We equip factories that build prefabricated timber walls. Each new cell needs a six-axis industrial robot arm on a floor track, with a head that nails sheathing boards to the studs.

1. Carry 210 kg at the tool flange at a reach of 3,100 mm, from the first upright axis to the wrist centre. The load's centre lies up to 300 mm in front of the flange and 150 mm beside its axis.
2. Travel at least 6 m beside the table at 1.9 m/s, and turn about the upright axis at 120°/s. The track fits a bay 10 m long. No direction around the robot may be a dead sector.
3. Tool flange to ISO 9409-1-125-6-M10. The robot changes to our saw and router heads without a fitter.
4. Those heads need an 80 mm extraction hose, compressed air, 24 V and a fieldbus at the flange, wherever the robot stands.
5. The nailing head presses a bowed board down with at least 250 N at the nail, and cannot fire into the air.
6. Return to a taught point within 0.1 mm.
7. Supply is 400 V three-phase and air at 6 bar. Mean power is 3 kW.
8. If the control fails at full speed, mechanical stops must catch the track and the first three axes. If power fails, the arm holds its load.
9. The hall is full of wood dust; IP54 at least.
10. The concrete floor is uneven by up to 10 mm. The whole unit weighs 5,000 kg at most.
11. The bare arm is moved by fork-lift truck, with tines of 100 × 50 mm.
12. Any drive motor can be exchanged in the cell, with the arm left on its track.
13. We order 300 units a year.

---

**What the load asks of each axis**

1. With the load's centre 300 in front of the flange, I size each axis with the arm stretched out level.
   - A2: the load gives 210 × 9.81 × 3.31 m = 6.8 kN·m. The arm's own weight adds about 7 by estimate, so about 13.8 kN·m.
   - A3: about 5.4 kN·m.
   - A4 and A5: 210 × 9.81 × 0.56 m, and the hand's own weight, make about 1.2 kN·m.
   - A6: 210 × 9.81 × 0.15 m = 0.3 kN·m.

2. Reach comes from a shoulder 330 out from A1, a link of 1,350 and a forearm of 1,420 that lies 115 above the elbow: 330 + 1,350 + √(1,420² + 115²) = 3,105 mm, or 3,101 at A2's limit of 86°.

**Holding up a stretched arm**

3. A2 gets a counterbalance. Without one, its motor would have to hold 13,800 / (267 × 0.86) = 60 N·m all day. The 5 kW motor gives 27, and holding current would eat into the 3 kW mean.

4. The counterbalance is an oil cylinder on a nitrogen accumulator. An 80 bore with a 40 rod has 3,770 mm²; at 105 bar it pulls 39.6 kN on a lever of 220 mm with the link almost level, which is 8.7 kN·m. About 5.1 remains for a drive rated at 6.0. A coil spring pulling 21 to 40 kN over the same 0.36 m would store about 15 kJ. At 700 MPa that is some 80 kg of steel, nearly twice the cylinder's weight.

5. A1 to A3 have cycloidal reducers, whose own bearings carry the next link. A1's must bear about 16 kN·m of tilt at rest. It is made to order for 27, which leaves room for braking.

| Axis | Ratio | Needed at rest, kN·m | Rated, kN·m |
|---|---|---|---|
| A2 | 267 | 5.1 | 6.0 |
| A3 | 252 | 5.4 | 5.8 |
| A4, A5 | 121 × 50/35 | 1.2 | 1.36 |
| A6 | 81 × 50/35 | 0.3 | 0.735 |

**A slim wrist, driven from behind the elbow**

6. The three wrist motors weigh 10.3 kg each. On the wrist, those of A5 and A6 would take about 20 kg off the payload. I put all three on the arm's rear plate. Each drives a spur pair and one of three coaxial tubes. The slenderest tube, 30 × 1.5 and 1.06 m between its hubs' outer ends, whirls near 4,400 rpm when bare and somewhat lower with its hubs. It turns at 2,970, so it needs no steady. The price is coupling: turning A4 also turns A5 and A6 by about 1 in 100, which the controller takes out.

**Six metres at 1.9 m/s**

7. A ball screw loses. One 63 thick and 7 m long whirls at about 160 rpm, while a 40 lead would need 2,850. A 28-tooth, module 4 pinion on a rack needs 324 rpm, and 3,240 at the motor through a ratio of 10. The gearbox sits in an eccentric ring with 1.5 of throw, so backlash is set with the robot in place.

8. The rails lie 670 apart, with three size 45 blocks on each. A tilt of 16 kN·m adds about 8 kN a block. Four iron beams stand on nine sleepers with jacking screws, which give 20 of lift.

9. At each end two shock absorbers of 200 stroke take ½ × 1,900 kg × 1.9² + 10.5 kN × 0.2 m = 5.5 kJ; each is good for 3.4. With half the stroke, the jolt would tilt A1 by more than its bearing takes.

**More than a full turn, with hoses on**

10. A fixed stop would leave a dead sector. A1's stop is therefore a slider in a trough, which the column drags 70 either way; the axis turns ±185°.

11. Cables rise through A1's hollow reducer. The extraction hose is too thick to go there beside them. If it ended on the column beside the axis, its end would run round a circle and twist by 370°. So a bent pipe brings its end onto the axis, under a ball-bearing swivel. Both ends of the arch then stand still, 953 apart in plan.

**A bowed board under the nail**

12. The feed cylinder has a 25 bore: 491 mm² × 0.6 MPa = 295 N, about 290 with friction and the nailer's own weight. A sprung shoe round the nose lets the nailer fire only when it is pressed right in. A skid keeps the board out of the head. The head hangs on a tool changer that passes on air and bus; the hose ends on the robot's half.

**How the pieces are made at 300 a year**

- Base, column, link, carriage, beams and wrist housings: ductile iron, sand-cast round cores, with 4 mm of stock on machined faces. The number pays for patterns, and cores give closed gear rooms.
- Arm: A356, also sand-cast, because all of its weight hangs beyond the link.
- Motor pilots of A2 and A3: jig-ground, so that motor and reducer share one axis.
- Fast gears: 16MnCr5, hobbed to size and case-hardened. The teeth stay unground, so they have backlash for what the quench moves.
- Hose and cable brackets: mostly laser-cut sheet, bent where needed. Head posts, shafts and pins are turned.
- Bought: motors with brakes and resolvers, reducers, rails, rack, energy chain, accumulator, tool changer, nailer.

**Order of assembly**

1. Level the sleepers; fit beams, rails, rack, stops and chain trays.
2. Hang the track drive in the carriage, lower it on the blocks and set the mesh.
3. Join column, A1 reducer and base; set them on the carriage.
4. Add the link with its reducer, A2's motor and the counterbalance, still without pressure.
5. Add the arm. Build and shim the wrist on the bench, and slide it in with its tubes.
6. Fit wheels, rear plate and wrist motors from behind.
7. Fill the gear rooms, charge the accumulator, and fit head, cables and hoses.

For service every motor draws out of its own seat. The arm is propped first, as the brake leaves with the motor, and for A2 the counterbalance is bled too.

**Check against the brief**

| Need | Verdict |
|---|---|
| 210 kg at 3,100 mm | Reach met: 3,101 mm. Load not shown: A3 is the tightest, 5.4 of 5.8 kN·m by estimate, so the arm's weight must first be taken from the model. Only briefly when reaching back over the column |
| 6 m at 1.9 m/s; 120°/s | Met: 6,420 mm; A1's motor turns at 4,032 of 5,000 rpm |
| Bay of 10 m | Met: 8.95 m with the tray for the chain's loop |
| No dead sector | Met by the bare arm, ±185°; to be tested with the hose |
| Flange, head change | Flange met: six M10 on 125. The changer locks by air, but saw and router each need its tool half, not in the model yet |
| Extraction, air, 24 V, bus | Lines reach the flange; suction to be tested |
| 250 N, no firing into air | Met: about 290 N |
| 0.1 mm | To be tested, once the backlash of rack and gears is summed at full reach |
| 400 V, 6 bar; 3 kW mean | Supplies met; mean power to be tested |
| Stops at full speed | Track: the absorbers take the 5.5 kJ. With the arm upright, a mean jolt of 1.9² / (2 × 0.2) = 9 m/s² tilts A1 with about 16 × 9 / 9.81 = 15 kN·m; with the arm leaning it is √(16² + 15²) = 22. At the absorbers' peak of 17 kN each, (2 × 17 − 10.5) / 1.9 = 12.4 m/s², it is 26: too near its 27 for an estimate, so the tilt must be recalculated with the true weights. A stroke of 100 would bring 29 upright. The arm's bearings and gears are still to be tested. A1 to A3 missed |
| Holding without power | Met: A2's brake holds 45 × 267 = 12 kN·m against 8 when reaching back, A3's 11 against 5.4, those of A4 and A5 2.4 against 1.2, A6's 1.6 against 0.3 |
| IP54 | To be tested |
| Uneven floor; 5,000 kg | Met: 20 of lift; about 4,400 kg by estimate |
| Fork tines | Met: the pockets are 112 × 68, and a 10 mm land cast along the outer half of each roof leaves 58 for a 50 tine. The tines lift by these lands, 4 below A1's screw heads, which must not carry the arm. The heads are sunk 13 into the base: sunk 5, they would hang 14 below the roofs, and lands of 16 would leave 68 − 16 = 52, too tight in a sand casting |
| Motor exchange | Met: A1's 55 pinion passes its 66 bore, the wrist's 74 pinions their 110; the track motor has 64 to draw its 58 shaft |
| 300 a year | Processes chosen for it |

Weak spots, all still open:

- The buffers of A1 to A3 take about 1 kJ each. At 105°/s the load alone, 3.31 m out, brings ½ × 210 × 6.1² = 3.9 kJ. The controller must brake first, and a crushed buffer is replaced. As the control may be what failed, hydraulic absorbers must replace the buffers, sized for load, arm and drive together. That may cost range, but neither A1's full turn nor A2's 86° forward (at 80° the reach would be 3,084 mm), beyond which the link must still clear the piston rod.
- With the link more than about 33° back, the elbow pushes on the hose's arch. The ends of A1's range with the link far forward also need trying. The arch's length and path must be worked out for both.
- The duct in the energy chain has a 56 bore against 74 in the hose, so air runs 1.75 times as fast there. If suction falls short, a taller chain must take an 80 duct.
- When the arm reaches back over the column with the link 20° back, the counterbalance has no lever. The load makes 210 × 9.81 × 2.42 m = 5.0 kN·m and the arm about 3 more, against 6.0 rated. The full load may pass there, but not stay. The buyer must say whether it has to; A2 would then need a stronger drive.
- With the nailing head on, A5 stops 16° short, and the hose leaves only a part of the turns of A4 and A6. Whether that is enough for the walls is also to be asked.

The model that follows still has the buffers on A1 to A3. Three steps hold up its release:

1. Calculate the stops of A1 to A3, draw them, and run a loaded arm into each and into the track's.
2. Lift a bare arm by the lands in its base.
3. Settle what the table and the weak spots leave open.

design.py (build123d, millimetres) builds the pieces and their assembly, and ends with product, the parts list, where each made piece names the folder of its shop programs. Its other words: bodies: what moves as one, the first standing still; joins: how the copies of a body hold; joints: a tree, each at 0 in the pose drawn; after: joints that move first; stops: copies that meet at the end of a range; loops: pins that close a linkage; couples: gears, screws, belts and cables; followers: pushed along until they touch; cables: drawn only; order: each copy with the way it comes from, and how far; show: about six seconds of the product at work; stands: false if it is held, hung or bolted down; mounted: what a wall, door or bench holds; pushed: stays until it is moved on; yearly: how many are made in a year; spec: the ratings, loads, sizes and flows of such a product; drives: what moves each axis; tools: tool points with their payload; unit: two parts of one bought reducer or screw; harnesses: wires and cables with their ends, holds and runs, cut to length; tolerances: datums, sizes and fits that matter, by piece. Part 1 of 6:

FILE: design.py
"""Six-axis arm, 210 kg at 3100 mm, on a floor track, dressed with extraction hose and nailing head."""

import math
from bisect import bisect
from collections import defaultdict
from functools import cache
from itertools import accumulate
from typing import NamedTuple

from build123d import *


X, Y, Z = Vector(1, 0, 0), Vector(0, 1, 0), Vector(0, 0, 1)
ORIGIN = Vector(0, 0, 0)
CUT = Mode.SUBTRACT

# ---------------------------------------------------------------- Axes
DECK_HEIGHT = 480
SHOULDER = Vector(330, 0, 645)
LINK_LENGTH = 1350
FOREARM_RISE = 115
FOREARM_LENGTH = 1420
FLANGE_REACH = 240
SWING, LEAN, DROOP = -21, 33, 32  # A1 from +x, link from upright, forearm below level
TRAVEL = (-770, 5770)  # from one shock absorber to the other; the controller stops 60 short of each
A1_RANGE, A2_RANGE, A3_RANGE = (-185, 185), (-50, 86), (-120, 168)

# ---------------------------------------------------------------- Shop standards
PITCH = {3: 0.5, 4: 0.7, 5: 0.8, 6: 1, 8: 1.25, 10: 1.5, 12: 1.75, 14: 1.5, 16: 2, 20: 2.5, 22: 1.5, 24: 3, 64: 2}
PLUG, OIL_PORT = FINE_THREADS = 14, 22
CLEARANCE = {3: 3.4, 4: 4.5, 5: 5.5, 6: 6.6, 8: 9, 10: 11, 12: 13.5, 16: 17.5, 20: 22}
HEAD = {3: 5.5, 4: 7, 5: 8.5, 6: 10, 8: 13, 10: 16, 12: 18, 16: 24, 20: 30}
SOCKET = {3: 2.5, 4: 3, 5: 4, 6: 5, 8: 6, 10: 8, 12: 10, 16: 14, 20: 17}
COUNTERBORE = {4: 8, 5: 10, 6: 11, 8: 15, 10: 18, 12: 20, 16: 26, 20: 36}
DRILL_POINT = 140
DRAFT = 2
STOCK, BORING_STOCK = 4, 2.5  # on the machined faces of castings; in a deep cored hole
LEAD_IN, EDGE_BREAK = 0.5, 0.3  # the second is cut on the edges of plates and of the track's faces, and isn't drawn
RAMP, PILOT_RAMP = 20, (2, 30)  # lead-ins for seals and splines: the angle of turned ones; depth and angle in the reducers' seats
SCREW_HOLE = 14  # bores under this only clear a screw, and have no lead-in
TIGHT, SHRUNK = 0.012, 0.02  # interference of bearing seats, and of the ground seats of the mitre gears
SLIDING = 0.015  # play of the outer rings of the wrist drive's bearings, G6
SHIM = 1  # a pack of DIN 988 shim rings, made up at assembly in steps of 0.05
PILOT_PLAY, PILOT_UNDER = 0.06, 0.015  # the bores over 100 that take reducers and motors lie above their size, the pilots below it
CLOSE_PLAY = 0.015  # H6, jig-ground, in the bores that bring the motors of A2 and A3 into line with their reducers
KEY_WIDTH, KEY_LENGTH, KEY_SUNK = 5, 14, 3  # DIN 6885 A


# ---------------------------------------------------------------- Kinds of feature
class Holes(NamedTuple):
    """Like holes that start at points of a face which looks toward out."""
    points: list
    out: Vector
    d: float
    depth: float
    thread: bool = False
    through: bool = True
    sink: tuple = (0, 0)  # counterbore: diameter, depth
    reamed: bool = False


class Seat(NamedTuple):
    """A stepped bore, widest first, as (diameter, depth). A depth of 0 is a faced ring."""
    at: tuple
    out: Vector
    steps: list
    sealed: float = 0  # the diameter that an O-ring enters


class Flat(NamedTuple):
    """A faced pad or a pocket's floor between two opposite corners."""
    a: tuple
    b: tuple
    out: Vector
    height: float = 2 * STOCK


class Slot(NamedTuple):
    """A round-ended slot between the centres a and b."""
    a: tuple
    b: tuple
    out: Vector
    width: float
    depth: float


class Turned(NamedTuple):
    """A round piece along z from start: outside and bore as (diameter, z where it ends)."""
    start: float
    outside: list
    bore: list = []
    ramps: list = []  # edges with a long lead-in, as (diameter, z, length)


class Teeth(NamedTuple):
    module: float
    count: int
    start: float
    end: float


class Panel(NamedTuple):
    """A flat of a sheet piece: corners (x, y, radius) anticlockwise, flanges {edge: (angle, Panel)}, windows."""
    corners: list
    flanges: dict = {}
    windows: list = []


class Sheet(NamedTuple):
    thickness: float
    panel: Panel
    holes: list = []

    @property
    def radius(self):
        return 1.5 * self.thickness


def facing(at, out):
    """The plane through a point that looks toward out."""
    return Plane(at, x_dir=X if abs(out.X) < 0.01 else Y if abs(out.Y) < 0.01 else Z, z_dir=out)


def on(at, out, turn=0):
    return facing(at, out).location * Rot(0, 0, turn)


def polar(radius, angle):
    return Vector(radius, 0, 0).rotate(Axis.Z, angle)


def spaced(count, first=0):
    return [first + 360 * k / count for k in range(count)]


def bolt_circle(at, out, diameter, angles):
    return [facing(at, out).from_local_coords(polar(diameter / 2, a)) for a in angles]


def grid(xs, ys, zs):
    return [Vector(x, y, z) for x in xs for y in ys for z in zs]


def both(size, middle=0):
    return [middle - size, middle + size]


def rectangle(x0, x1, y0, y1, r=0):
    return [(x0, y0, r), (x1, y0, r), (x1, y1, r), (x0, y1, r)]


def lip(width, height, flanges={}, r=0):
    return Panel([(0, 0), (width, 0), (width, height, r), (0, height, r)], flanges)


def point(place, *p):
    return (place * Pos(Vector(*p))).position


def way(place, direction):
    return point(place, direction) - place.position


def shifted(points, by):
    return [p + Vector(by) for p in points]


def tapped(points, out, size, depth, through=False):
    return Holes(points, out, size, depth, True, through)


def cleared(points, out, size, depth, sunk=0):
    return Holes(points, out, CLEARANCE[size], depth, sink=(COUNTERBORE[size], sunk) if sunk else (0, 0))


def reamed(points, out, d, depth, through=False):
    return Holes(points, out, d, depth, through=through, reamed=True)


def port(at, out, wall):
    """A gear room is filled at one port, and drained or vented at the other."""
    return tapped([Vector(at)], out, PLUG, wall, True)


def gauge_hole(at, out, depth=12, through=False):
    """A pin through two of these, or a straightedge along two pins, masters an axis to within one turn of its resolver."""
    return reamed([Vector(at)], out, 8, depth, through)


def reducer_seat(at, out, reducer, depth, *before, play=PILOT_PLAY):
    pilot = reducer.pilot + play
    return Seat(at, out, [*before, (pilot, depth)], pilot)


def about_y(radius, angle, y=0):
    return Vector(radius, y, 0).rotate(Axis.Y, angle)


def exits(holes, *places):
    """Where through holes come out, on the piece that carries their piece at these places."""
    return [point(place, p - holes.out * holes.depth) for place in places or [Pos()] for p in holes.points]


def meshing(toward, turn, teeth, other):
    """The turn of a gear of `other` teeth that lies at the angle `toward` from one of `teeth` at `turn`."""
    return toward + 180 + (180 + (toward - turn) * teeth) / other


# ---------------------------------------------------------------- Servo motors: flange on z = 0, shaft down
class Motor(NamedTuple):
    square: float
    flange: float
    pilot: float
    circle: float
    screw: int
    body: float
    length: float
    shaft: float
    shaft_length: float
    key: float
    tap: int
    rotor: float
    stack: float
    plugs_out: Vector

    @property
    def holes(self):
        return cleared(bolt_circle((0, 0, self.flange), Z, self.circle, spaced(4, 45)), Z, self.screw, self.flange)

    @property
    def shaft_tap(self):
        return tapped([Z * -self.shaft_length], -Z, self.tap, 3 * self.tap)

    def socket(self, side):
        """Mouth of the power (1) or resolver (-1) socket."""
        return Vector(self.square / 2, 22 * side, (self.body + self.length) / 2) if self.plugs_out == X else Vector(0, 22 * side, self.length + 14)


MAIN_MOTOR = Motor(175, 18, 130, 200, 12, 195, 240, 32, 58, 10, 10, 100, 100, X)
WRIST_MOTOR = Motor(130, 14, 110, 145, 8, 155, 180, 24, 36, 8, 8, 70, 76, Z)


# ---------------------------------------------------------------- Cycloidal reducers: the case's flange seats on z = 0
class Reducer(NamedTuple):
    flange: float
    thickness: float
    pilot: float
    depth: float
    circle: float
    count: int
    screw: int
    carrier: float
    back: float
    front: float
    hub_circle: float
    hub_angles: list
    hub_screw: int
    hub_from: int  # 0: tapped in its front; 1, -1: screwed through from the front or back
    journal: float

    @property
    def holes(self):
        points = bolt_circle((0, 0, self.thickness), Z, self.circle, spaced(self.count, 180 / self.count))
        return cleared(points, Z, self.screw, self.thickness)

    @property
    def hub_holes(self):
        points = bolt_circle((0, 0, self.back if self.hub_from < 0 else self.front), Z, self.hub_circle, self.hub_angles)
        if self.hub_from:
            return cleared(points, Z * self.hub_from, self.hub_screw, self.front - self.back)
        return tapped(points, Z, self.hub_screw, 2 * self.hub_screw + 2)

    def hub_points(self, place, wall):
        """The carrier's holes on the far side of the wall that it is screwed to."""
        return [point(place, p + Z * wall) for p in self.hub_holes.points]


A1_REDUCER = Reducer(440, 28, 380, 40, 412, 18, 12, 330, -37, 75, 280, spaced(18), 16, 0, 176)
A2_REDUCER = Reducer(350, 24, 300, 70, 326, 24, 12, 260, -67, 60, 220, [q + a for q in spaced(4) for a in (-24, -8, 8, 24)], 16, 0, 50)
A3_REDUCER = Reducer(326, 28, 278, 68, 302, 24, 12, 240, -65, 58, 196, spaced(15), 16, 0, 50)
A4_REDUCER = Reducer(230, 22, 186, 45, 208, 16, 10, 160, -42, 50, 136, spaced(12, 15), 10, -1, 70)
A5_REDUCER = Reducer(198, 12, 164, 50, 184, 16, 8, 136, -60, 14, 112, [22 * k - 121 for k in range(12)], 10, 1, 42)
A6_REDUCER = Reducer(192, 10, 158, 30, 176, 16, 8, 130, -28, 23, 104, spaced(12, 15), 10, 0, 22)
A1_PLACE = on((0, 0, 250), -Z)  # in the column
A2_PLACE = on((0, -52, 0), Y)  # in the link arm
A3_PLACE = on((0, -112, 0), -Y)  # in the arm
A4_PLACE = on((1100, 0, FOREARM_RISE), X)  # in the arm
A5_PLACE = on((0, 101, 0), Y)  # in the swing frame
A6_PLACE = on((196, 0, 0), X)  # in the swing frame

# ---------------------------------------------------------------- Frames of the links
DECK = Pos(0, 0, DECK_HEIGHT)
COLUMN = DECK * Rot(0, 0, SWING)
LINK = COLUMN * Pos(SHOULDER) * Rot(0, LEAN, 0)
ELBOW = Pos(0, 0, LINK_LENGTH)
ARM = LINK * ELBOW * Rot(0, DROOP - LEAN, 0)
WRIST_CENTRE = Pos(FOREARM_LENGTH, 0, FOREARM_RISE)
WRIST = ARM * WRIST_CENTRE
HAND = WRIST * Rot(0, 90 - DROOP, 0)
TOOL = Pos(point(HAND, FLANGE_REACH, 0, 0))
FLANGE = TOOL * Rot(180, 0, 0)

# ---------------------------------------------------------------- Clamps: foot on z = 0, bore along x
HOSE, CONDUIT, SUPPLY, LOOM, LEADS = 80, 56, 57, 46, 29
CLAMP_FOOT, CLAMP_LIFT, TWIN_PITCH = 10, 22, 70
CLAMP_HOLES = cleared(grid(both(30), [0], [CLAMP_FOOT]), Z, 6, CLAMP_FOOT)


def clamp_eye(place, bore, y=0):
    return point(place, 0, y, bore / 2 + CLAMP_LIFT)


# ---------------------------------------------------------------- Stops of A1 to A3: buffers that are met just beyond the controller's range
# A drive's peak torque puts 12 (A1) to 23 MPa (A2) on a buffer. Crushed to half it takes about 1 kJ, at 120 kN, which the lugs bear; it is then replaced.
PAD_LENGTH, PAD_WIDTH, PAD_HEIGHT, OVERRUN = 80, 40, 40, 2
PAD_INNER, PAD_MARGIN = 199, 2  # its distance from the axis; by how much seats and lugs stand beyond it
PAD_SEAT, NARROW_SEAT = ((PAD_INNER - PAD_MARGIN, PAD_INNER + size + PAD_MARGIN) for size in (PAD_LENGTH, PAD_WIDTH))
PAD_HOLES = cleared(grid(both(24), [0], [PAD_HEIGHT]), Z, 6, PAD_HEIGHT, PAD_HEIGHT - 5)


def pad_place(angle, y, side, radial=PAD_LENGTH):
    """The seat of a buffer whose face lies at this angle about y, and looks toward rising (1) or falling (-1) angles; radial: the size that points outward."""
    out = about_y(side, angle + 90)
    return Plane(about_y(PAD_INNER + radial / 2, angle, y) - out * PAD_HEIGHT, x_dir=about_y(1, angle) if radial == PAD_LENGTH else Y, z_dir=out).location


def pad_taps(places):
    return [tapped(exits(PAD_HOLES, place), way(place, Z), 6, 14) for place in places]


def side_view(p, *radius):
    return p.X, p.Z, *radius


def seat_edge(angle, side, *radii):
    return [side_view(about_y(r, angle) - about_y(side * PAD_HEIGHT, angle + 90)) for r in radii]


def stop_lug(start, end, at, radii=PAD_SEAT):
    """The lug that two buffers meet, between two angles about y."""
    inner, outer = radii
    return [side_view(at + about_y(r, a)) for r, a in ((inner, start), (outer, start), (outer, end), (inner, end))]


# ---------------------------------------------------------------- Track
TRACK_START, BEAM_LENGTH, BEAMS = -1700, 2100, 4  # its ends
BEAM_END = BEAM_LENGTH // 2
TRACK_MIDDLE = TRACK_START + BEAM_LENGTH * BEAMS / 2
BEAM_PLACES = [Pos(0, TRACK_START + BEAM_LENGTH * (k + 0.5), 0) for k in range(BEAMS)]
SLEEPER_TOP, BEAM_TOP = 20, 190
FOOT_X, FOOT_SCREW, FOOT_DOWEL = 414, 30, 72  # screws and dowels, from a sleeper's middle
SLEEPER_Y = (FOOT_SCREW - BEAM_END, FOOT_SCREW, BEAM_END - FOOT_SCREW)
RAIL_X, RAIL_LENGTH, RAIL_WIDTH, RAIL_HEIGHT = 335, 8060, 45, 38  # size 45 profile rail, DIN 645-1
BLOCK_HEIGHT, BLOCK_WIDTH, BLOCK_LENGTH = 70, 86, 140
RACK_X, RACK_SIZE, RACK_LENGTH = 235, 40, 7800
BEAM_SECTION = [(0, 170), (200, 170, 5), (208, BEAM_TOP + STOCK), (370, BEAM_TOP + STOCK), (378, 48, 10), (446, 46, 6), (448, SLEEPER_TOP - STOCK),
                (352, SLEEPER_TOP - STOCK), (346, 152, 16), (0, 152)]
BEAM_WINDOW, BEAM_WINDOWS, WINDOW_PITCH = (184, 118), 6, 350
RAIL_ROW, RACK_ROW = ([pitch * (k - (count - 1) / 2) for k in range(count)] for count, pitch in ((20, 105), (10, 210)))  # screws on each beam
RAIL_SCREWS, RACK_SCREWS = ([y for place in BEAM_PLACES for along in row if abs(y := place.position.Y - TRACK_MIDDLE + along) < length / 2]
                            for row, length in ((RAIL_ROW, RAIL_LENGTH), (RACK_ROW, RACK_LENGTH)))
RAIL_HOLES = cleared(grid([0], RAIL_SCREWS, [RAIL_HEIGHT]), Z, 12, RAIL_HEIGHT, 17)  # rails and rack are butted at mid-beam; each is one solid
RACK_HOLES = cleared(grid([-18], RACK_SCREWS, [20]), Z, 12, 20)
RAIL_PLACES = [Pos(x, TRACK_MIDDLE, BEAM_TOP) for x in both(RAIL_X)]
RACK_PLACE = Pos(RACK_X + 8, TRACK_MIDDLE, BEAM_TOP)
BLOCK_PLACES = [Pos(x, y, BEAM_TOP) for x in both(RAIL_X) for y in (-470, 0, 470)]
BLOCK_TAPS = tapped(grid(both(30), both(30), [BLOCK_HEIGHT]), Z, 10, 17)
# Two shock absorbers at each end take 1.9 t at 1.9 m/s and the drive's push, 5.5 kJ in all, with 17 kN each
STOP_SIZE, STOP_Y, ABSORBER, ABSORBER_BODY, ABSORBER_STROKE, ABSORBER_REACH = (80, 110, 145), 940, 64, 290, 200, 220
STOP_HOLES = cleared(grid(both(18), both(30), [STOP_SIZE[2]]), Z, 16, STOP_SIZE[2], 105)
STOP_BORE = Holes([Vector(0, STOP_SIZE[1] / 2, 104)], Y, ABSORBER + 0.1, STOP_SIZE[1])
STOP_PLACES = [beam * Pos(x, s * STOP_Y, BEAM_TOP) * Rot(0, 0, 90 + 90 * s) for beam, s in ((BEAM_PLACES[0], -1), (BEAM_PLACES[-1], 1)) for x in both(RAIL_X)]
BEAM_FEET = cleared(grid(both(FOOT_X), SLEEPER_Y, [48]), Z, 16, 48 - SLEEPER_TOP, 5)
BEAM_DOWELS = reamed(grid([FOOT_X], both(BEAM_END - FOOT_DOWEL), [48]), Z, 16, 48 - SLEEPER_TOP, True)
LAND, LAND_END = (RACK_PLACE.position.X + 30, RAIL_X - RAIL_WIDTH / 2), 870  # the rack and the leading rail are pushed against its two sides
TRACK_GAUGE = Vector(372, -BEAM_PLACES[0].position.Y, 168)
BEAM_GAUGE = gauge_hole(TRACK_GAUGE, X)
BEAM_CUTS = [
    *[Flat((x0, -BEAM_END - 24, BEAM_TOP), (x1, BEAM_END + 24, BEAM_TOP), Z) for x0, x1 in ((-380, -196), (196, LAND[0]), (LAND[1], 384))],
    *[Flat((LAND[0] - 14, s * LAND_END, BEAM_TOP), (LAND[1] + 14, s * (BEAM_END + 24), BEAM_TOP), Z) for s in (-1, 1)],
    *[Flat((s * 345, -BEAM_END - 4, SLEEPER_TOP), (s * 455, BEAM_END + 4, SLEEPER_TOP), -Z) for s in (-1, 1)],
    tapped(grid(both(RAIL_X), RAIL_ROW, [BEAM_TOP]) + grid([RACK_X - 10], RACK_ROW, [BEAM_TOP]), Z, 12, 23),
    tapped(exits(STOP_HOLES, *map(Pos, grid(both(RAIL_X), both(STOP_Y), [BEAM_TOP]))), Z, 16, 24),
    BEAM_FEET, BEAM_DOWELS]
CHAIN_X, CHAIN_WIDTH, CHAIN_HEIGHT, CHAIN_PITCH, CHAIN_RADIUS = -750, 200, 90, 91, 250
CHAIN_ANCHOR = 70  # from the middle sleeper
CHAIN_FIXED, CHAIN_BEND, CHAIN_MOVING, CHAIN_TAIL = TRACK_MIDDLE + CHAIN_ANCHOR + 60, 3760, 180, 170
CHAIN_LOW, CHAIN_TOP = SLEEPER_TOP + 3 + CHAIN_HEIGHT / 2, DECK_HEIGHT - CHAIN_HEIGHT / 2
CHAIN_SAG = [Vector(0, CHAIN_MOVING + 130, CHAIN_TOP), Vector(0, 1700, CHAIN_TOP - 105), Vector(0, CHAIN_BEND, CHAIN_LOW + 2 * CHAIN_RADIUS)]
CHAIN_PATH = Wire([Edge.make_line(CHAIN_SAG[0] - Y * 175, CHAIN_SAG[0]), Edge.make_spline(CHAIN_SAG, [Y, Y]),
                   Edge.make_three_point_arc(CHAIN_SAG[-1], CHAIN_SAG[-1] + (Y - Z) * CHAIN_RADIUS, (0, CHAIN_BEND, CHAIN_LOW)),
                   Edge.make_line((0, CHAIN_BEND, CHAIN_LOW), (0, CHAIN_FIXED - 20, CHAIN_LOW))])
DUCT, DUCT_X, SUPPLY_X = 60, -30, 45  # extraction hose and cables lie side by side in the chain
TRAY_X, TRAY_LENGTH = 124, BEAM_LENGTH - 4
TRAY_HOLES = cleared(grid(both(TRAY_X), SLEEPER_Y, [3]), Z, 8, 3)
CHAIN_BRACKET = Pos(CHAIN_X, TRACK_MIDDLE + CHAIN_ANCHOR, SLEEPER_TOP + 3)
CHAIN_ANCHOR_HOLES = cleared(grid(both(TRAY_X), [0], [10]), Z, 8, 10)


def trough(start, end, *holes):
    side = (90, lip(end - start, 110))
    return Sheet(3, Panel(rectangle(-140, 140, start, end), {1: side, 3: side}), list(holes))


TRAY = trough(*both(TRAY_LENGTH / 2), TRAY_HOLES, cleared(grid(both(TRAY_X), [CHAIN_ANCHOR - BEAM_END], [3]), Z, 8, 3))
TRAY_PLACES = [beam * Pos(CHAIN_X, 0, SLEEPER_TOP) for beam in BEAM_PLACES]
# At the far end of the travel the chain's loop runs out past the beams, into a length of tray that is screwed to the last sleeper
TRAY_END_REACH, TRAY_END_PLACE = 420, TRAY_PLACES[-1] * Pos(0, BEAM_END, 0)
TRAY_END_HOLES = cleared(grid(both(TRAY_X), (FOOT_SCREW, CHAIN_ANCHOR), [3]), Z, 8, 3)
TRAY_END = trough(BEAM_END - TRAY_LENGTH / 2, TRAY_END_REACH, TRAY_END_HOLES)
# The chain's upper run lies down on glide bars between two flared walls ahead of its fixed end, and carries itself for 2.4 m at most
GLIDE_HEIGHT, GLIDE_WALL, GLIDE_STRIP, GLIDE_PITCH = 262, CHAIN_WIDTH / 2 + 6.5, Vector(25, 518, 20), TRAY_LENGTH / 4
GLIDE_PLACES = [TRAY_PLACES[1] * Pos(0, 0, TRAY.thickness) * Rot(0, 0, turn) for turn in (0, 180)]
STRIP_PLACES = [Pos(GLIDE_WALL, GLIDE_PITCH * (k - 1.5), GLIDE_HEIGHT - GLIDE_STRIP.Z / 2) for k in range(4)]
STRIP_TAPS = tapped(grid([0], both(170), [0]), X, 6, 15)
STRIP_HOLES = cleared([point(place, p + X * 3) for place in STRIP_PLACES for p in STRIP_TAPS.points], X, 6, 3)
STRIP_SLOTS = [rectangle(*both(6, p.Y + TRAY_LENGTH / 2), *both(3.3, p.Z - 7.5), 3) for p in STRIP_HOLES.points]  # the bars grow 1 in 10 K
GLIDE_RAIL = Sheet(3, Panel(rectangle(GLIDE_WALL + 7.5, 138, *both(TRAY_LENGTH / 2)),
                            {3: (90, lip(TRAY_LENGTH, GLIDE_HEIGHT + 33, {2: (20, lip(TRAY_LENGTH, 20))})._replace(windows=STRIP_SLOTS))}),
                   [cleared(grid([TRAY_X], (*SLEEPER_Y, -FOOT_SCREW), [3]), Z, 8, 3)])
# Two beams share the sleeper under their joint and are dowelled to it. Its four jacking screws level it; then it is grouted and anchored
ANCHOR_HOLES = cleared(grid(both(520), both(35), [SLEEPER_TOP]), Z, 20, SLEEPER_TOP)
JACK_TAPS = tapped(grid(both(480), both(72), [SLEEPER_TOP]), Z, 20, SLEEPER_TOP, True)
TRACK_EARTH = Vector(-570, 0, SLEEPER_TOP)
SLEEPER = Sheet(SLEEPER_TOP, Panel(rectangle(-910, 555, -100, 100, 12)), [
    ANCHOR_HOLES, JACK_TAPS, tapped(grid(both(FOOT_X), both(FOOT_SCREW), [SLEEPER_TOP]), Z, 16, SLEEPER_TOP, True),
    reamed(grid([FOOT_X], both(FOOT_DOWEL), [SLEEPER_TOP]), Z, 16, SLEEPER_TOP, True),
    tapped(grid(both(TRAY_X, CHAIN_X), (*both(FOOT_SCREW), CHAIN_ANCHOR), [SLEEPER_TOP]) + [TRACK_EARTH], Z, 8, SLEEPER_TOP, True)])
SLEEPER_PLACES = [Pos(0, TRACK_START + BEAM_END * k, 0) for k in range(2 * BEAMS + 1)]

# ---------------------------------------------------------------- Carriage: its deck is z = 0
SHELF = BEAM_TOP + BLOCK_HEIGHT - DECK_HEIGHT
CARRIAGE_PLAN = [(0, 385), (335, 385, 20), (405, 600, 8), (498, 600, 14), (465, 260, 60), (465, 0)]  # a quarter
CARRIAGE_SIDE = [(0, STOCK), (390, STOCK, 20), (601, -172, 16), (601, -355), (575, -355, 6), (535, SHELF - STOCK, 30), (0, SHELF - STOCK)]  # half, as (y, z)
TRACK_TEETH = Teeth(4, 28, 0, 32)
TRACK_PINION = Turned(0, [(120, 32), (64, 44)], [(39.955, 44)])  # shrunk on at 150 C: the fit holds 1,100 N m of the peak's 590, and the key only backs it up
TRACK_KEYWAY = (40, 12, 0, 44)
DRIVE_Y, DRIVE_Z = 345, BEAM_TOP + RACK_SIZE - DECK_HEIGHT + TRACK_TEETH.module * (TRACK_TEETH.count / 2 - 1)
GEARBOX_PLACE = on((170, DRIVE_Y, DRIVE_Z), -X)
GEARBOX_LENGTH, GEARBOX_SHAFT = 150, 101  # the motor can be drawn out under the carriage
RING_FLANGE, GEARBOX_CIRCLE = 22, 165
GEARBOX_TAPS = tapped(bolt_circle(Z * RING_FLANGE, Z, GEARBOX_CIRCLE, spaced(4, 45)), -Z, 12, 24)
GEARBOX_MOTOR_TAPS = tapped(exits(MAIN_MOTOR.holes, Pos(0, 0, GEARBOX_LENGTH)), Z, 12, 26)
GEARBOX_SHAFT_TAP = tapped([Z * -GEARBOX_SHAFT], -Z, 12, 28)
TRACK_MOTOR_PLACE = GEARBOX_PLACE * Pos(0, 0, GEARBOX_LENGTH)
DRIVE_PAD, BRACKET_THICKNESS = -76, 30
BRACKET_PLACE = on((170, DRIVE_Y, DRIVE_Z), X)
BRACKET_SIZE = (-120, 85, -92, DRIVE_PAD - DRIVE_Z)
BRACKET_TAPS = tapped(grid((-100, -60, -20, 20), [BRACKET_SIZE[3]], [BRACKET_THICKNESS / 2]), Y, 12, 26)
BRACKET_TOOLING = cleared(grid((-100, 70), (-25, 80), [BRACKET_THICKNESS]), Z, 6, BRACKET_THICKNESS)
# The gearbox is screwed to an eccentric ring on the bench, and the slit bracket clamps the ring. Turning it 15 degrees lifts the pinion by 0.4:
# the clamp's one screw and the ring's spanner holes face the carriage's open end. The pinion draws back through the ring's seat
RING_SEAT, THROW = 126, 1.5
ECCENTRIC = Turned(-RING_FLANGE, [(198, 0), (RING_SEAT - 0.05, BRACKET_THICKNESS)], [(104, BRACKET_THICKNESS)])
ECCENTRIC_BORE = Seat((-THROW, 0, BRACKET_THICKNESS), Z, [(110 + PILOT_PLAY, BRACKET_THICKNESS + RING_FLANGE + 0.5)])
ECCENTRIC_HOLES = cleared(bolt_circle(X * -THROW, Z, GEARBOX_CIRCLE, spaced(4, 45)), Z, 12, RING_FLANGE, 13)
SPANNER_HOLES = [Holes([polar(99, a) - Z * RING_FLANGE / 2], polar(1, a), 10, 47) for a in (-15, 15)]
BRACKET_SLIT = Slot((THROW, BRACKET_SIZE[2] - 2, BRACKET_THICKNESS), (THROW, -58, BRACKET_THICKNESS), Z, 8, BRACKET_THICKNESS + 0.3)
ECCENTRIC_LOCK = cleared([Vector(BRACKET_SIZE[1], -78, BRACKET_THICKNESS / 2)], X, 12, BRACKET_SIZE[1] - THROW)
ECCENTRIC_TAP = tapped(exits(ECCENTRIC_LOCK), X, 12, 31)
BRACKET_CUTS = [Seat((THROW, 0, BRACKET_THICKNESS), Z, [(RING_SEAT, BRACKET_THICKNESS + 0.5)]), BRACKET_SLIT]
BRACKET_HANGERS = cleared([point(BRACKET_PLACE, p) - Z * DRIVE_PAD for p in BRACKET_TAPS.points], Z, 12, -DRIVE_PAD, 30)
BASE_FEET = cleared(grid(both(340), both(285), [40]) + grid(both(285), both(340), [40]), Z, 20, 40, 4)
BASE_DOWELS = reamed(grid(both(355), [0], [0]), Z, 16, 26, True)
CARRIAGE_GAUGE = gauge_hole((404, 0, TRACK_GAUGE.Z - DECK_HEIGHT), X, 22, True)
END_TAPS = [tapped(grid((-100, 0, 100), [s * CARRIAGE_PLAN[0][1]], [-14]), Y * s, 8, 14) for s in (-1, 1)]  # for the track's optional covers
BLOCK_HOLES = cleared([point(b, p.X, p.Y, -BEAM_TOP) for b in BLOCK_PLACES for p in BLOCK_TAPS.points], Z, 10, -SHELF, -SHELF - 27)
DRAG_HOLES = cleared(grid([-425], (-200, -70, 70, 200), [8]), Z, 10, 8)
CHAIN_END_HOLES = cleared(grid(both(60, CHAIN_X), [CHAIN_MOVING], [8]), Z, 8, 8)
CHAIN_TAPS = tapped(exits(CHAIN_END_HOLES, Pos(-CHAIN_X, 0, DECK_HEIGHT)), Z, 8, 12, True)
STUB_PLACE = Pos(-930, 210, 8)  # outside the swing of the column's hose loop
STUB_HOLES = cleared(bolt_circle((0, 0, 6), Z, 112, spaced(4, 45)), Z, 8, 6)
STUB_HEIGHT, STUB_DROP = 220, 40
SUPPLY_CLAMP, DRIVE_CLAMP = on((-655, -195, 8), Z, 90), on((-520, 205, 8), Z, 35)
DRAG_PLATE = Sheet(8, Panel(rectangle(-1010, -395, -240, 290, 20)), [
    DRAG_HOLES, CHAIN_END_HOLES, Holes([STUB_PLACE.position], Z, 74, 8),
    tapped(exits(STUB_HOLES, STUB_PLACE), Z, 8, 8, True), tapped(exits(CLAMP_HOLES, SUPPLY_CLAMP, DRIVE_CLAMP), Z, 6, 8, True)])
CARRIAGE_CUTS = [
    Flat((-490, -400, 0), (490, 400, 0), Z),
    *[Flat((b.position.X - 47, b.position.Y - 78, SHELF), (b.position.X + 47, b.position.Y + 78, SHELF), -Z) for b in BLOCK_PLACES],
    Flat((150, 212, DRIVE_PAD), (220, 400, DRIVE_PAD), -Z),
    tapped(exits(BASE_FEET), Z, 20, 40), tapped(exits(DRAG_HOLES), Z, 10, 22), BASE_DOWELS, BRACKET_HANGERS, BLOCK_HOLES]

# ---------------------------------------------------------------- Base: its sole is z = 0
BASE_HALF = 377
BASE_TIERS = [(30, 180, 376, 376, 190), (158, 100, 362, 255, 190), (194, 86, 208, 208, 86)]  # z, then two corners of a quarter of the octagon
FORK_X, FORK_SIZE, FORK_Z, FORK_LAND = 186, (112, 68), 109, 10  # the tines lift by a land along the outer half of each roof
BOX_HALF, PANEL_LEAN = 170, 20
PANEL_OUT = (-X).rotate(Axis.Y, PANEL_LEAN)
PANEL_PLACE = on((-503, 0, 172), PANEL_OUT)  # x across, y down the slope
HOOD_DEPTH, HOOD_FLANGE, HOOD_WALL = 84, 12, 8
HOOD_PLACE = PANEL_PLACE * Pos(0, 0, HOOD_DEPTH)
HOOD_HOLES = cleared(grid(both(162), (-135, -45, 45, 135), [HOOD_FLANGE - HOOD_DEPTH]), Z, 6, HOOD_FLANGE, 2)
HOOD_GASKET, GASKET_REBATE = (154, 148, 7, 6), 4  # half its outside, its width, its free height
INLETS = {name: Pos(x, -60, 0) for name, x in (("arm", -76), ("column", 0), ("tool", 76))}
INLET_HOLES = cleared(grid(both(16), both(41.5), [5]), Z, 4, 5)  # bulkhead housing, size 10 B
HOOD_EARTH = Vector(100, 60, 0)
HOOD_CUTS = [Flat((-180, -170, -HOOD_DEPTH), (180, 170, -HOOD_DEPTH), -Z), Flat((-145, -160, 0), (145, 160, 0), Z), HOOD_HOLES,
             tapped(exits(INLET_HOLES, *INLETS.values()), Z, 4, HOOD_WALL, True), tapped([HOOD_EARTH], Z, 8, HOOD_WALL, True)]
# A1 turns more than once round, so its stop is a slider in a greased trough, which the column's dog drags along until a buffer meets the trough's end
SLIDER_PLACE, SLIDER_TRAVEL = Pos(-320, 0, 246), 70
SLIDER_SIZE, SLIDER_NOSE = Vector(100, 70, 55), Vector(64, 36, 111)
TROUGH = SLIDER_SIZE + Vector(1, 2 * (PAD_HEIGHT + SLIDER_TRAVEL), 1)
SLIDER_PADS = [on((0, s * SLIDER_SIZE.Y / 2, 28), Y * s) for s in (-1, 1)]
SLIDER_CUTS = [*[Flat((s * SLIDER_NOSE.X / 2, -50, SLIDER_SIZE.Z), (s * 66, 50, SLIDER_SIZE.Z), Z, SLIDER_NOSE.Z) for s in (-1, 1)],
               *[Flat((-48, s * SLIDER_NOSE.Y / 2, SLIDER_SIZE.Z), (48, s * 52, SLIDER_SIZE.Z), Z, SLIDER_NOSE.Z) for s in (-1, 1)]]
STOP_COVER_PLACE = SLIDER_PLACE * Pos(0, 0, TROUGH.Z)
STOP_COVER_HOLES = cleared(grid(both(62), (-100, -50, 0, 50, 100), [20]), Z, 10, 20, 10.5)
STOP_COVER = Sheet(20, Panel(rectangle(-76, 76, -168, 168, 10), windows=[rectangle(*both(SLIDER_NOSE.X / 2 + 2), -118, 118, 6)]), [STOP_COVER_HOLES])
A1_GAUGE_Z = 235
TIE_BAR, TIE_BAR_SIZE, TIE_PRONGS = Vector(-415, 0, 68), 12, (-70, -15, 35)
BASE_HUB_HOLES = cleared(A1_REDUCER.hub_points(A1_PLACE, 35), -Z, 16, 35, 13)  # sunk, so that the heads end 4 above the lands in the fork pockets
BASE_CUTS = [
    Flat((-385, -385, 0), (385, 385, 0), -Z), Seat((0, 0, 140), -Z, [(316, 0)]),
    Seat((0, 0, 190), Z, [(480, 0), (A1_REDUCER.carrier + PILOT_PLAY, 15), (150, 27.5)]), BASE_FEET, BASE_HUB_HOLES,
    Flat(point(STOP_COVER_PLACE, -78, -190, 0), point(STOP_COVER_PLACE, 90, 190, 0), Z, 24),
    Flat(*(point(SLIDER_PLACE, s * TROUGH.X / 2, s * TROUGH.Y / 2, 0) for s in (-1, 1)), Z, TROUGH.Z + 1), tapped(exits(STOP_COVER_HOLES, STOP_COVER_PLACE), Z, 10, 24),
    reamed(BASE_DOWELS.points[1:], -Z, 16, 18), Slot(BASE_DOWELS.points[0] - X, BASE_DOWELS.points[0] + X, -Z, 16.03, 18)]
EARTH_POINTS = [on((x, BOX_HALF, z), Y) for x, z in ((-420, 170), (-460, 110))]  # masked from the paint
SIDE_COVER_PLACE = on((0, -BOX_HALF, 0), -Y)  # over the hand hole by which the looms are tied; x as the base's, y up
SIDE_COVER_HOLES = cleared([Vector(x, z, 3) for x, z in ((-510, 72), (-397, 72), (-397, 170), (-397, 268), (-440, 268), (-475, 170))], Z, 6, 3)
SIDE_COVER = Sheet(3, Panel([(-527, 60, 8), (-385, 60, 8), (-385, 280, 8), (-448, 280, 8)]), [SIDE_COVER_HOLES])
HAND_HOLE = [(-492, 84, 12), (-409, 84, 12), (-409, 212, 12), (-447, 212, 12)]
BASE_JIG = [tapped(exits(HOOD_HOLES, HOOD_PLACE), PANEL_OUT, 6, 14), tapped([p.position for p in EARTH_POINTS], Y, 8, 14),
            gauge_hole((0, 269, A1_GAUGE_Z), Y, 24, True), tapped(exits(SIDE_COVER_HOLES, SIDE_COVER_PLACE), -Y, 6, 12)]

# ---------------------------------------------------------------- Rotating column: on the base's axes
COLUMN_RING = [(0, 220 - STOCK), (236, 220 - STOCK), (236, 305, 20), (228, 325, 20), (224, 390, 30), (0, 390)]
COLUMN_ROWS = [(320, -205, 205, -205, 205, 2), (365, -120, 262, -130, 210, 2.4), (412, -10, 340, -50, 208, 3.2), (460, 58, 428, -24, 198, 4.5),
               (520, 97, 494, -22, 182, 6), (580, 118, 524, -22, 166, 7), (645, 126, 534, -22, 149, 7), (700, 134, 526, -22, 134, 7),
               (750, 155, 505, -22, 121, 7), (790, 187, 473, -22, 110, 7), (820, 225, 435, -22, 100, 6), (840, 270, 390, -22, 90, 5),
               (848, 310, 350, -22, 78, 4)]  # z, x from, x to, y from, y to, fullness
COLUMN_HOLLOW = [(384, 95, 255, -20, 130, 50), (412, 90, 312, -15, 172, 60), (460, 95, 402, 16, 176, 45), (505, 115, 458, 14, 166, 36),
                 (585, 140, 506, 14, 142, 26)]  # z, x from, x to, y from, y to, radius
NOTCHES, NOTCH_SIZE, NOTCH_Z = 18, (30, 32), 268
ANCHOR, PIN, PIN_SEAT = Vector(-575, -82, 640), 40, 40  # the counterbalance's rear pin
HORN = [(-75, 340), (-75, 480, 30), (-330, 610, 200), (-585, 715, 48), (-660, 610, 48), (-400, 450, 200), (-219, 340)]  # as (x, z)
HORN_Y, HORN_BLEND = (-33, 10), 25
# The horn carries the counterbalance's whole pull: it is blended into the ring, and the gear room's roof is thicker under its foot
HORN_PAD = [(338, -280, -100, -50, 30, 30), (370, -280, 30, -90, 65, 60)]  # z, x from, x to, y from, y to, radius
DOG = [(200, -32), (330, -12, 4), (330, 12, 4), (200, 32)]  # of A1's stop; its flanks lie flat on the slider's nose as the buffer gives
A1_TEETH, CENTRE_TEETH = Teeth(2.5, 20, 0, 26), Teeth(2.5, 112, 0, 22)
A1_MOTOR_ANGLE = 125
A1_MOTOR_AT = polar(A1_TEETH.module * (A1_TEETH.count + CENTRE_TEETH.count) / 2, A1_MOTOR_ANGLE) + Z * 410
A1_MOTOR_PLACE = on(A1_MOTOR_AT, Z, A1_MOTOR_ANGLE)
A1_PINION = Turned(0, [(55, 26), (42, 48), (52, 100)], [(18, 14), (11, 54), (32, 100)])
A1_RUN_OUT = Holes([Vector(26, 0, 60.5)], X, 12, 12)  # the keyway is slotted from the bore's mouth into this hole
A1_PINION_KEYWAY = (MAIN_MOTOR.shaft, MAIN_MOTOR.key, A1_RUN_OUT.points[0].Z, A1_PINION.bore[-1][1])  # DIN 6885, 10 x 8
A1_PINION_Z, CENTRE_GEAR_Z = 298, 300
CENTRE_GEAR = Turned(0, [(285, 22)], [(176, 4), (132, 22)])
CENTRE_GEAR_HOLES = cleared(bolt_circle((0, 0, 22), Z, 154, spaced(8)), Z, 8, 18)
A1_INPUT = Turned(-54, [(175.96, -24.95), (186, -10.05)], [(132, -10.05)])
A1_INPUT_TAPS = tapped(exits(CENTRE_GEAR_HOLES, A1_PLACE.inverse() * Pos(0, 0, CENTRE_GEAR_Z)), -Z, 8, 16)
CABLE_TUBE = Turned(-230, [(125, -200), (125.9, 0), (154, 6)], [(118, 6)], [(125, -230, 3)])  # the seal's track is hardened and plunge-ground
# A liner with rounded mouths snaps into the tube, so that the conduits twist on plastic only; as (radius, z)
TUBE_LINER = [(55.5, -238, 2), (58.3, -238), (59.6, -232), (59.6, -230.4), (58.7, -230.4), (58.7, 6), (65, 6), (65, 12, 2), (55.5, 12, 7)]
CABLE_TUBE_PLACE = Pos(0, 0, 388)
CABLE_TUBE_HOLES = cleared(bolt_circle((0, 0, 6), Z, 142, (-145, -55, 20)), Z, 5, 6)
A2_MOTOR_PLACE = on(SHOULDER + Y * 52, Y, 180)
COLUMN_HUB_HOLES = cleared(A2_REDUCER.hub_points(Pos(SHOULDER) * A2_PLACE, 44), Y, 16, 44, 17)
SHELF_PLACE = Pos(0, 0, 396)
SHELF_HOLES = cleared(grid((-110, -70), (-140, -100), [8]), Z, 8, 8)
SHELF_CLAMPS = [on((0, -215, 8), Z, -90), on((-330, -130, 8), Z, 180), on((-250, -400, 8), Z, -10)]
CONDUIT_SHELF = Sheet(8, Panel([(35, -85, 10), (-385, -85, 10), (-385, -165, 10), (-300, -175, 20), (-305, -425, 10), (-200, -440, 10), (-200, -170, 20),
                                (-35, -170, 20), (-35, -268, 10), (35, -268, 10)]),
                      [SHELF_HOLES, tapped(exits(CLAMP_HOLES, *SHELF_CLAMPS), Z, 6, 8, True)])
MAST_PLACE = on((0, 22, 0), -Y)  # x as the column's, y up
MAST_HOLES = cleared(grid((-370, -310), (515, 555), [0]), -Z, 8, 8)
A2_PAD_ANGLES, A2_GAUGE = (21, 173), about_y(214, 196)  # on the link
A2_LUG_ANGLES = (A2_PAD_ANGLES[0] + A2_RANGE[1] + OVERRUN, A2_PAD_ANGLES[1] + A2_RANGE[0] - OVERRUN)
A2_FRONT_Y, A2_REAR_Y = both(PAD_LENGTH / 2 + PAD_MARGIN, -62), both(PAD_WIDTH / 2 + PAD_MARGIN, -56)
COLUMN_CUTS = [
    reducer_seat((0, 0, 220), -Z, A1_REDUCER, 72, (480, 0), (A1_REDUCER.flange + 2, 30)),
    tapped(exits(A1_REDUCER.holes, A1_PLACE), -Z, 12, 26),
    Seat(A1_MOTOR_AT, Z, [(250, 0), (MAIN_MOTOR.pilot + PILOT_PLAY, 6), (66, 119)]), tapped(exits(MAIN_MOTOR.holes, A1_MOTOR_PLACE), Z, 12, 26),
    Seat(CABLE_TUBE_PLACE.position, Z, [(158, 0), (126, 45)]), tapped(exits(CABLE_TUBE_HOLES, CABLE_TUBE_PLACE), Z, 5, 14),
    Flat((-135, -165, 396), (-45, -75, 396), Z), tapped(exits(SHELF_HOLES, SHELF_PLACE), Z, 8, 16),
    Seat(SHOULDER, -Y, [(330, 0), (A2_REDUCER.carrier + CLOSE_PLAY, 8)]),
    Seat(A2_MOTOR_PLACE.position, Y, [(276, 0), (MAIN_MOTOR.pilot + CLOSE_PLAY, 6), (70, 46)]), COLUMN_HUB_HOLES,
    tapped(exits(MAIN_MOTOR.holes, A2_MOTOR_PLACE), Y, 12, 26),
    Seat(ANCHOR, -Y, [(96, 0), (PIN, PIN_SEAT)]), tapped([ANCHOR + Y * PIN_SEAT], -Y, 12, 16),
    Flat((-395, 14, 490), (-285, 14, 580), Y), tapped(exits(MAST_HOLES, MAST_PLACE), Y, 8, 16), gauge_hole(SHOULDER + A2_GAUGE - Y * 10, -Y, 26, True)]
COLUMN_PORTS = [port(polar(r, angle) + Z * z, polar(1, angle), wall) for r, angle, z, wall in ((236, 60, 302, 30), (228, 210, 338, 24))]
COLUMN_JIG = [*COLUMN_PORTS, gauge_hole((0, 236, A1_GAUGE_Z), Y, 10)]

# ---------------------------------------------------------------- Link arm: A2 is y, and it reaches along z
LINK_ROWS = [(-128, 160, 250, -45, 45, 2.4), (-105, 130, 305, -88, 88, 2.8), (-60, 112, 348, -120, 120, 3.4), (10, 104, 362, -136, 136, 4),
             (150, 106, 378, -134, 134, 4), (280, 130, 390, -124, 124, 4), (420, 156, 394, -116, 116, 4), (680, 168, 390, -110, 110, 4),
             (950, 168, 376, -112, 112, 4), (1090, 168, 346, -126, 126, 4), (1220, 168, 298, -152, 152, 4.5),
             (1350, 170, 280, -174, 174, 5)]  # z, -y from, -y to, x from, x to, fullness
LINK_HUB = [(0, 12 - STOCK), (192, 12 - STOCK), (188, 215, 110), (0, 235)]  # as (radius, -y)
LINK_HEAD = [(0, 162 - STOCK), (185, 162 - STOCK), (185, 296, 16), (0, 296)]
LINK_WALL, CORED_FLOOR = 13, 18  # the lug of A3 and the clamps' pads are cored from inside, down to this floor
CRANK, CRANK_ANGLE, LUG_THICKNESS = 255, 20, 48  # the counterbalance's lug, above the link's rear
LUG = (X * -CRANK).rotate(Axis.Y, CRANK_ANGLE) + Y * ANCHOR.Y
CRUSHED_LEAN, ROD_WAY = A2_RANGE[1] + OVERRUN + 5, 48  # the hub is hollowed where the piston rod comes as the front buffer is crushed
LINK_PAD_Y, CLAMP_PAD = -400, (54, 30, 62)  # half its length, and its width behind and before the parting
LINK_CLAMPS = [on((25, LINK_PAD_Y, z), -Y, 90) for z in (240, 1000)]
STANDOFF_POINTS = grid([-68], [LINK_PAD_Y], (470, 820))
LINK_HUB_HOLES = cleared(A3_REDUCER.hub_points(ELBOW * A3_PLACE, 35), -Y, 16, 35)
A2_PADS = [pad_place(A2_PAD_ANGLES[0], sum(A2_FRONT_Y) / 2, 1, PAD_WIDTH), pad_place(A2_PAD_ANGLES[1], sum(A2_REAR_Y) / 2, -1)]
A3_PAD_ANGLES, A3_GAUGE, A3_LUG_Y = (-1, 313), Vector(-13, 0, -226), -149  # on the arm
A3_RIB_Y = A3_LUG_Y - PAD_WIDTH - PAD_MARGIN
A3_WAY_Y = A3_RIB_Y - 6  # the link's inner face is sunk on both sides of its lug, where the arm's buffers pass
A3_LUG_ANGLES = (A3_PAD_ANGLES[0] + A3_RANGE[1] - 90 + OVERRUN, A3_PAD_ANGLES[1] + A3_RANGE[0] - 90 - OVERRUN)

A3_LUG = stop_lug(*A3_LUG_ANGLES, ELBOW.position)
A3_LUG_CORE = stop_lug(A3_LUG_ANGLES[0] + 4, A3_LUG_ANGLES[1] - 4, ELBOW.position, (PAD_SEAT[0] + LINK_WALL, PAD_SEAT[1] - CORED_FLOOR))
LINK_CUTS = [
    reducer_seat((0, -12, 0), Y, A2_REDUCER, 62, (440, 0), (A2_REDUCER.flange + 2, 40)), tapped(exits(A2_REDUCER.holes, A2_PLACE), Y, 12, 26),
    Seat((0, -162, LINK_LENGTH), Y, [(380, 0), (A3_REDUCER.carrier + PILOT_PLAY, 8)]),
    Seat((0, -205, LINK_LENGTH), -Y, [(244, 0)]), LINK_HUB_HOLES,
    Seat(LUG, -Y, [(96, 0), (PIN, PIN_SEAT)]), tapped([LUG + Y * PIN_SEAT], -Y, 12, 12, True),
    *[Flat((-100, LINK_PAD_Y, z - 62), (100, LINK_PAD_Y, z + 62), -Y) for z in [c.position.Z for c in LINK_CLAMPS] + [p.Z for p in STANDOFF_POINTS]],
    tapped(exits(CLAMP_HOLES, *LINK_CLAMPS), -Y, 6, 11), tapped(STANDOFF_POINTS, -Y, 8, 12),
    gauge_hole(A2_GAUGE + Y * (LUG.Y + STOCK + LUG_THICKNESS), Y), gauge_hole(ELBOW.position + A3_GAUGE + Y * A3_LUG_Y, Y)]
LINK_PORTS = [port(about_y(191, angle, -95), about_y(1, angle), 39) for angle in (80, 140)]
LINK_JIG = LINK_PORTS + pad_taps(A2_PADS)

# ---------------------------------------------------------------- Arm: A3 is y, and it reaches along x
ARM_BACK, PLATE_THICKNESS = -205, 30
ARM_ROWS = [(ARM_BACK - STOCK, -48, 250, -146, 146, 4), (-110, -112, 250, -136, 136, 3.6), (0, -140, 250, -124, 124, 3.2), (150, -124, 249, -120, 120, 3.2),
            (380, -92, 246, -119, 119, 3.2), (700, -54, 240, -118, 118, 2.8), (980, -14, 234, -117, 117, 2.2),
            (1100 + STOCK, 0, 230, -115, 115, 2)]  # x, z from, z to, y from, y to, fullness
ARM_HUB = [(0, -150 - STOCK), (180, -150 - STOCK), (180, -40, 60), (166, 100, 24), (0, 100)]  # as (radius, y)
ARM_WALL = 14
GEAR_CASE = on((ARM_BACK - PLATE_THICKNESS, 0, FOREARM_RISE), X)  # z along the forearm from the wrist motors' flanges
WHEEL_COUNT, PINION_COUNT, WRIST_MODULE, GEAR_WIDTH = 50, 35, 2, 14
GEAR_PLANE = {6: 35, 5: 53, 4: 71}
MOTOR_ANGLE = {4: 38, 5: 142, 6: 270}
MOTOR_AT = {axis: polar(WRIST_MODULE * (WHEEL_COUNT + PINION_COUNT) / 2, angle) for axis, angle in MOTOR_ANGLE.items()}
WRIST_MOTOR_PLACES = {axis: on(MOTOR_AT[axis], -Z, turn) for axis, turn in ((4, 0), (5, -90), (6, 0))}
PLATE_OUTLINE = [(-118, -160, 70), (118, -160, 70), (146, -20, 200), (140, 132, 45), (-140, 132, 45), (-146, -20, 200)]
PLATE_HOLES = cleared([Vector(s * x, y, 0) for s in (-1, 1) for x, y in ((82, -128), (108, -82), (124, -34), (30, 124))], -Z, 8, PLATE_THICKNESS, 9)
PLATE_DOWELS = reamed(grid(both(117), [-58], [0]), -Z, 8, PLATE_THICKNESS, True)
A3_MOTOR_PLACE = on((0, 75, 0), Y, 180)
DRESS_Z, DRESS_TOP, DRESS_PADS = 258, 8, (-60, 340)
DRESS_HOLES = cleared(grid(DRESS_PADS, both(28), [DRESS_TOP]), Z, 10, DRESS_TOP)
A3_PADS = [pad_place(angle, (A3_LUG_Y + A3_RIB_Y) / 2, side) for angle, side in zip(A3_PAD_ANGLES, (1, -1))]
WHEEL_SEAT = Seat(point(GEAR_CASE, 0, 0, 89), -X, [(112, 0), (85 + SLIDING, 13), (72 + SLIDING, 34), (70, 42), (66, 48)])  # two bearings and a seal
A4_WALL = Vector(1035, 0, FOREARM_RISE)  # it shuts A4's grease room off from the forearm
ARM_CUTS = [
    reducer_seat((0, -150, 0), -Y, A3_REDUCER, 60, (370, 0), (A3_REDUCER.flange + 2, 38), play=CLOSE_PLAY), tapped(exits(A3_REDUCER.holes, A3_PLACE), -Y, 12, 28),
    Seat(A3_MOTOR_PLACE.position, Y, [(240, 0), (MAIN_MOTOR.pilot + CLOSE_PLAY, 6)]), tapped(exits(MAIN_MOTOR.holes, A3_MOTOR_PLACE), Y, 12, 26),
    reducer_seat(A4_PLACE.position, X, A4_REDUCER, 47, (250, 0)), tapped(exits(A4_REDUCER.holes, A4_PLACE), X, 10, 26),
    Seat(A4_WALL, X, [(128, 0), (100, 10)], 100),
    Flat((ARM_BACK, -155, -60), (ARM_BACK, 155, 260), -X),
    WHEEL_SEAT, tapped(exits(PLATE_HOLES, GEAR_CASE), -X, 8, 22),
    *[Flat((x - 45, -60, DRESS_Z), (x + 45, 60, DRESS_Z), Z) for x in DRESS_PADS],
    tapped(exits(DRESS_HOLES, Pos(0, 0, DRESS_Z)), Z, 10, 17), gauge_hole(A3_GAUGE - Y * 138, -Y, 34, True),
    reamed(exits(PLATE_DOWELS, GEAR_CASE), -X, 8, 16)]
ARM_PORTS = [*(port(about_y(180, angle, -68), about_y(1, angle), 39) for angle in (60, 135)), port((1045, 0, 233), Z, 34), port((1045, 0, -8), -Z, 39)]  # A3, A4
SPUR_PORTS = [port((-188, 0, 251), Z, 39), port((-190, 0, -63), about_y(1, 120), 49)]
ARM_JIG = [*ARM_PORTS, *SPUR_PORTS, *pad_taps(A3_PADS), gauge_hole((1085, 0, 231), Z, 10)]

# ---------------------------------------------------------------- Wrist: about its centre, x toward the flange
NECK, CHEEK_GAP, CHEEK_FACE, DRUM = 112, 62, 108, 216
WRIST_BACK, A5_GAUGE, NECK_BORE = -276, -64, 77
WRIST_PROFILE = [(0, WRIST_BACK - STOCK), (88, WRIST_BACK - STOCK), (88, -240, 12), (NECK / 2, -178, 40), (NECK / 2, 0), (0, 0)]  # as (radius, x)
BACKWARD = on(ORIGIN, -X)
# Shims under the cartridge's flange and behind the mitre wheel set the mounting distances of A5's pair.
CARTRIDGE = Turned(58, [(NECK_BORE - 2, 200), (79.96, 254 + SHIM), (116, 263)], [(62 + SLIDING, 72), (56, 241), (62 + SLIDING, 263)])
CARTRIDGE_HOLES = cleared(bolt_circle(Z * CARTRIDGE.outside[-1][1], Z, 106, spaced(4, 45)), Z, 5, 8)
CROSS_TEETH = Teeth(2, 30, 90, 104)
CROSS_PITCH = CROSS_TEETH.module * CROSS_TEETH.count
CROSS_PLACES = [on((x, 0, 0), -Y) for x in (0, 2 * CROSS_PITCH)]
IDLER_PLACE = on((CROSS_PITCH, 0, 0), -Y)
SLEEVE = Turned(38, [(53.96, 58), (80 + TIGHT, 86)], [(35 + SLIDING, 48), (30, 76), (35 + SLIDING, 86)])
SLEEVE_HOLES = cleared(bolt_circle((0, 0, 86), Z, 66, spaced(4, 45)), Z, 6, 28, 6.5)
WRIST_CUTS = [
    Seat((WRIST_BACK, 0, 0), -X, [(186, 0), (A4_REDUCER.carrier + PILOT_PLAY, 6), (117, 22), (80, 80)]), Seat((WRIST_BACK + 80, 0, 0), -X, [(NECK_BORE, 176)]),
    tapped(exits(A4_REDUCER.hub_holes, WRIST_CENTRE.inverse() * A4_PLACE), -X, 10, 21), tapped(exits(CARTRIDGE_HOLES, Pos(X * SHIM) * BACKWARD), -X, 5, 13),
    Seat((0, 45, 0), Y, [(172, 0), (A5_REDUCER.carrier + PILOT_PLAY, 4), (82, 20)]), tapped(exits(A5_REDUCER.hub_holes, A5_PLACE), Y, 10, 19),
    Seat((0, -58, 0), -Y, [(116, 0), (54, 28)]), tapped(exits(SLEEVE_HOLES, CROSS_PLACES[0]), -Y, 6, 10), gauge_hole((A5_GAUGE, -NECK / 2, 0), -Y, 8)]
WRIST_PORTS = [port((0, -10, 64 * side), Z * side, 23) for side in (1, -1)]
WRIST_JIG = [*WRIST_PORTS, gauge_hole((-250, 0, 88), Z, 10)]
CHEEK_RADII = (76, 66)
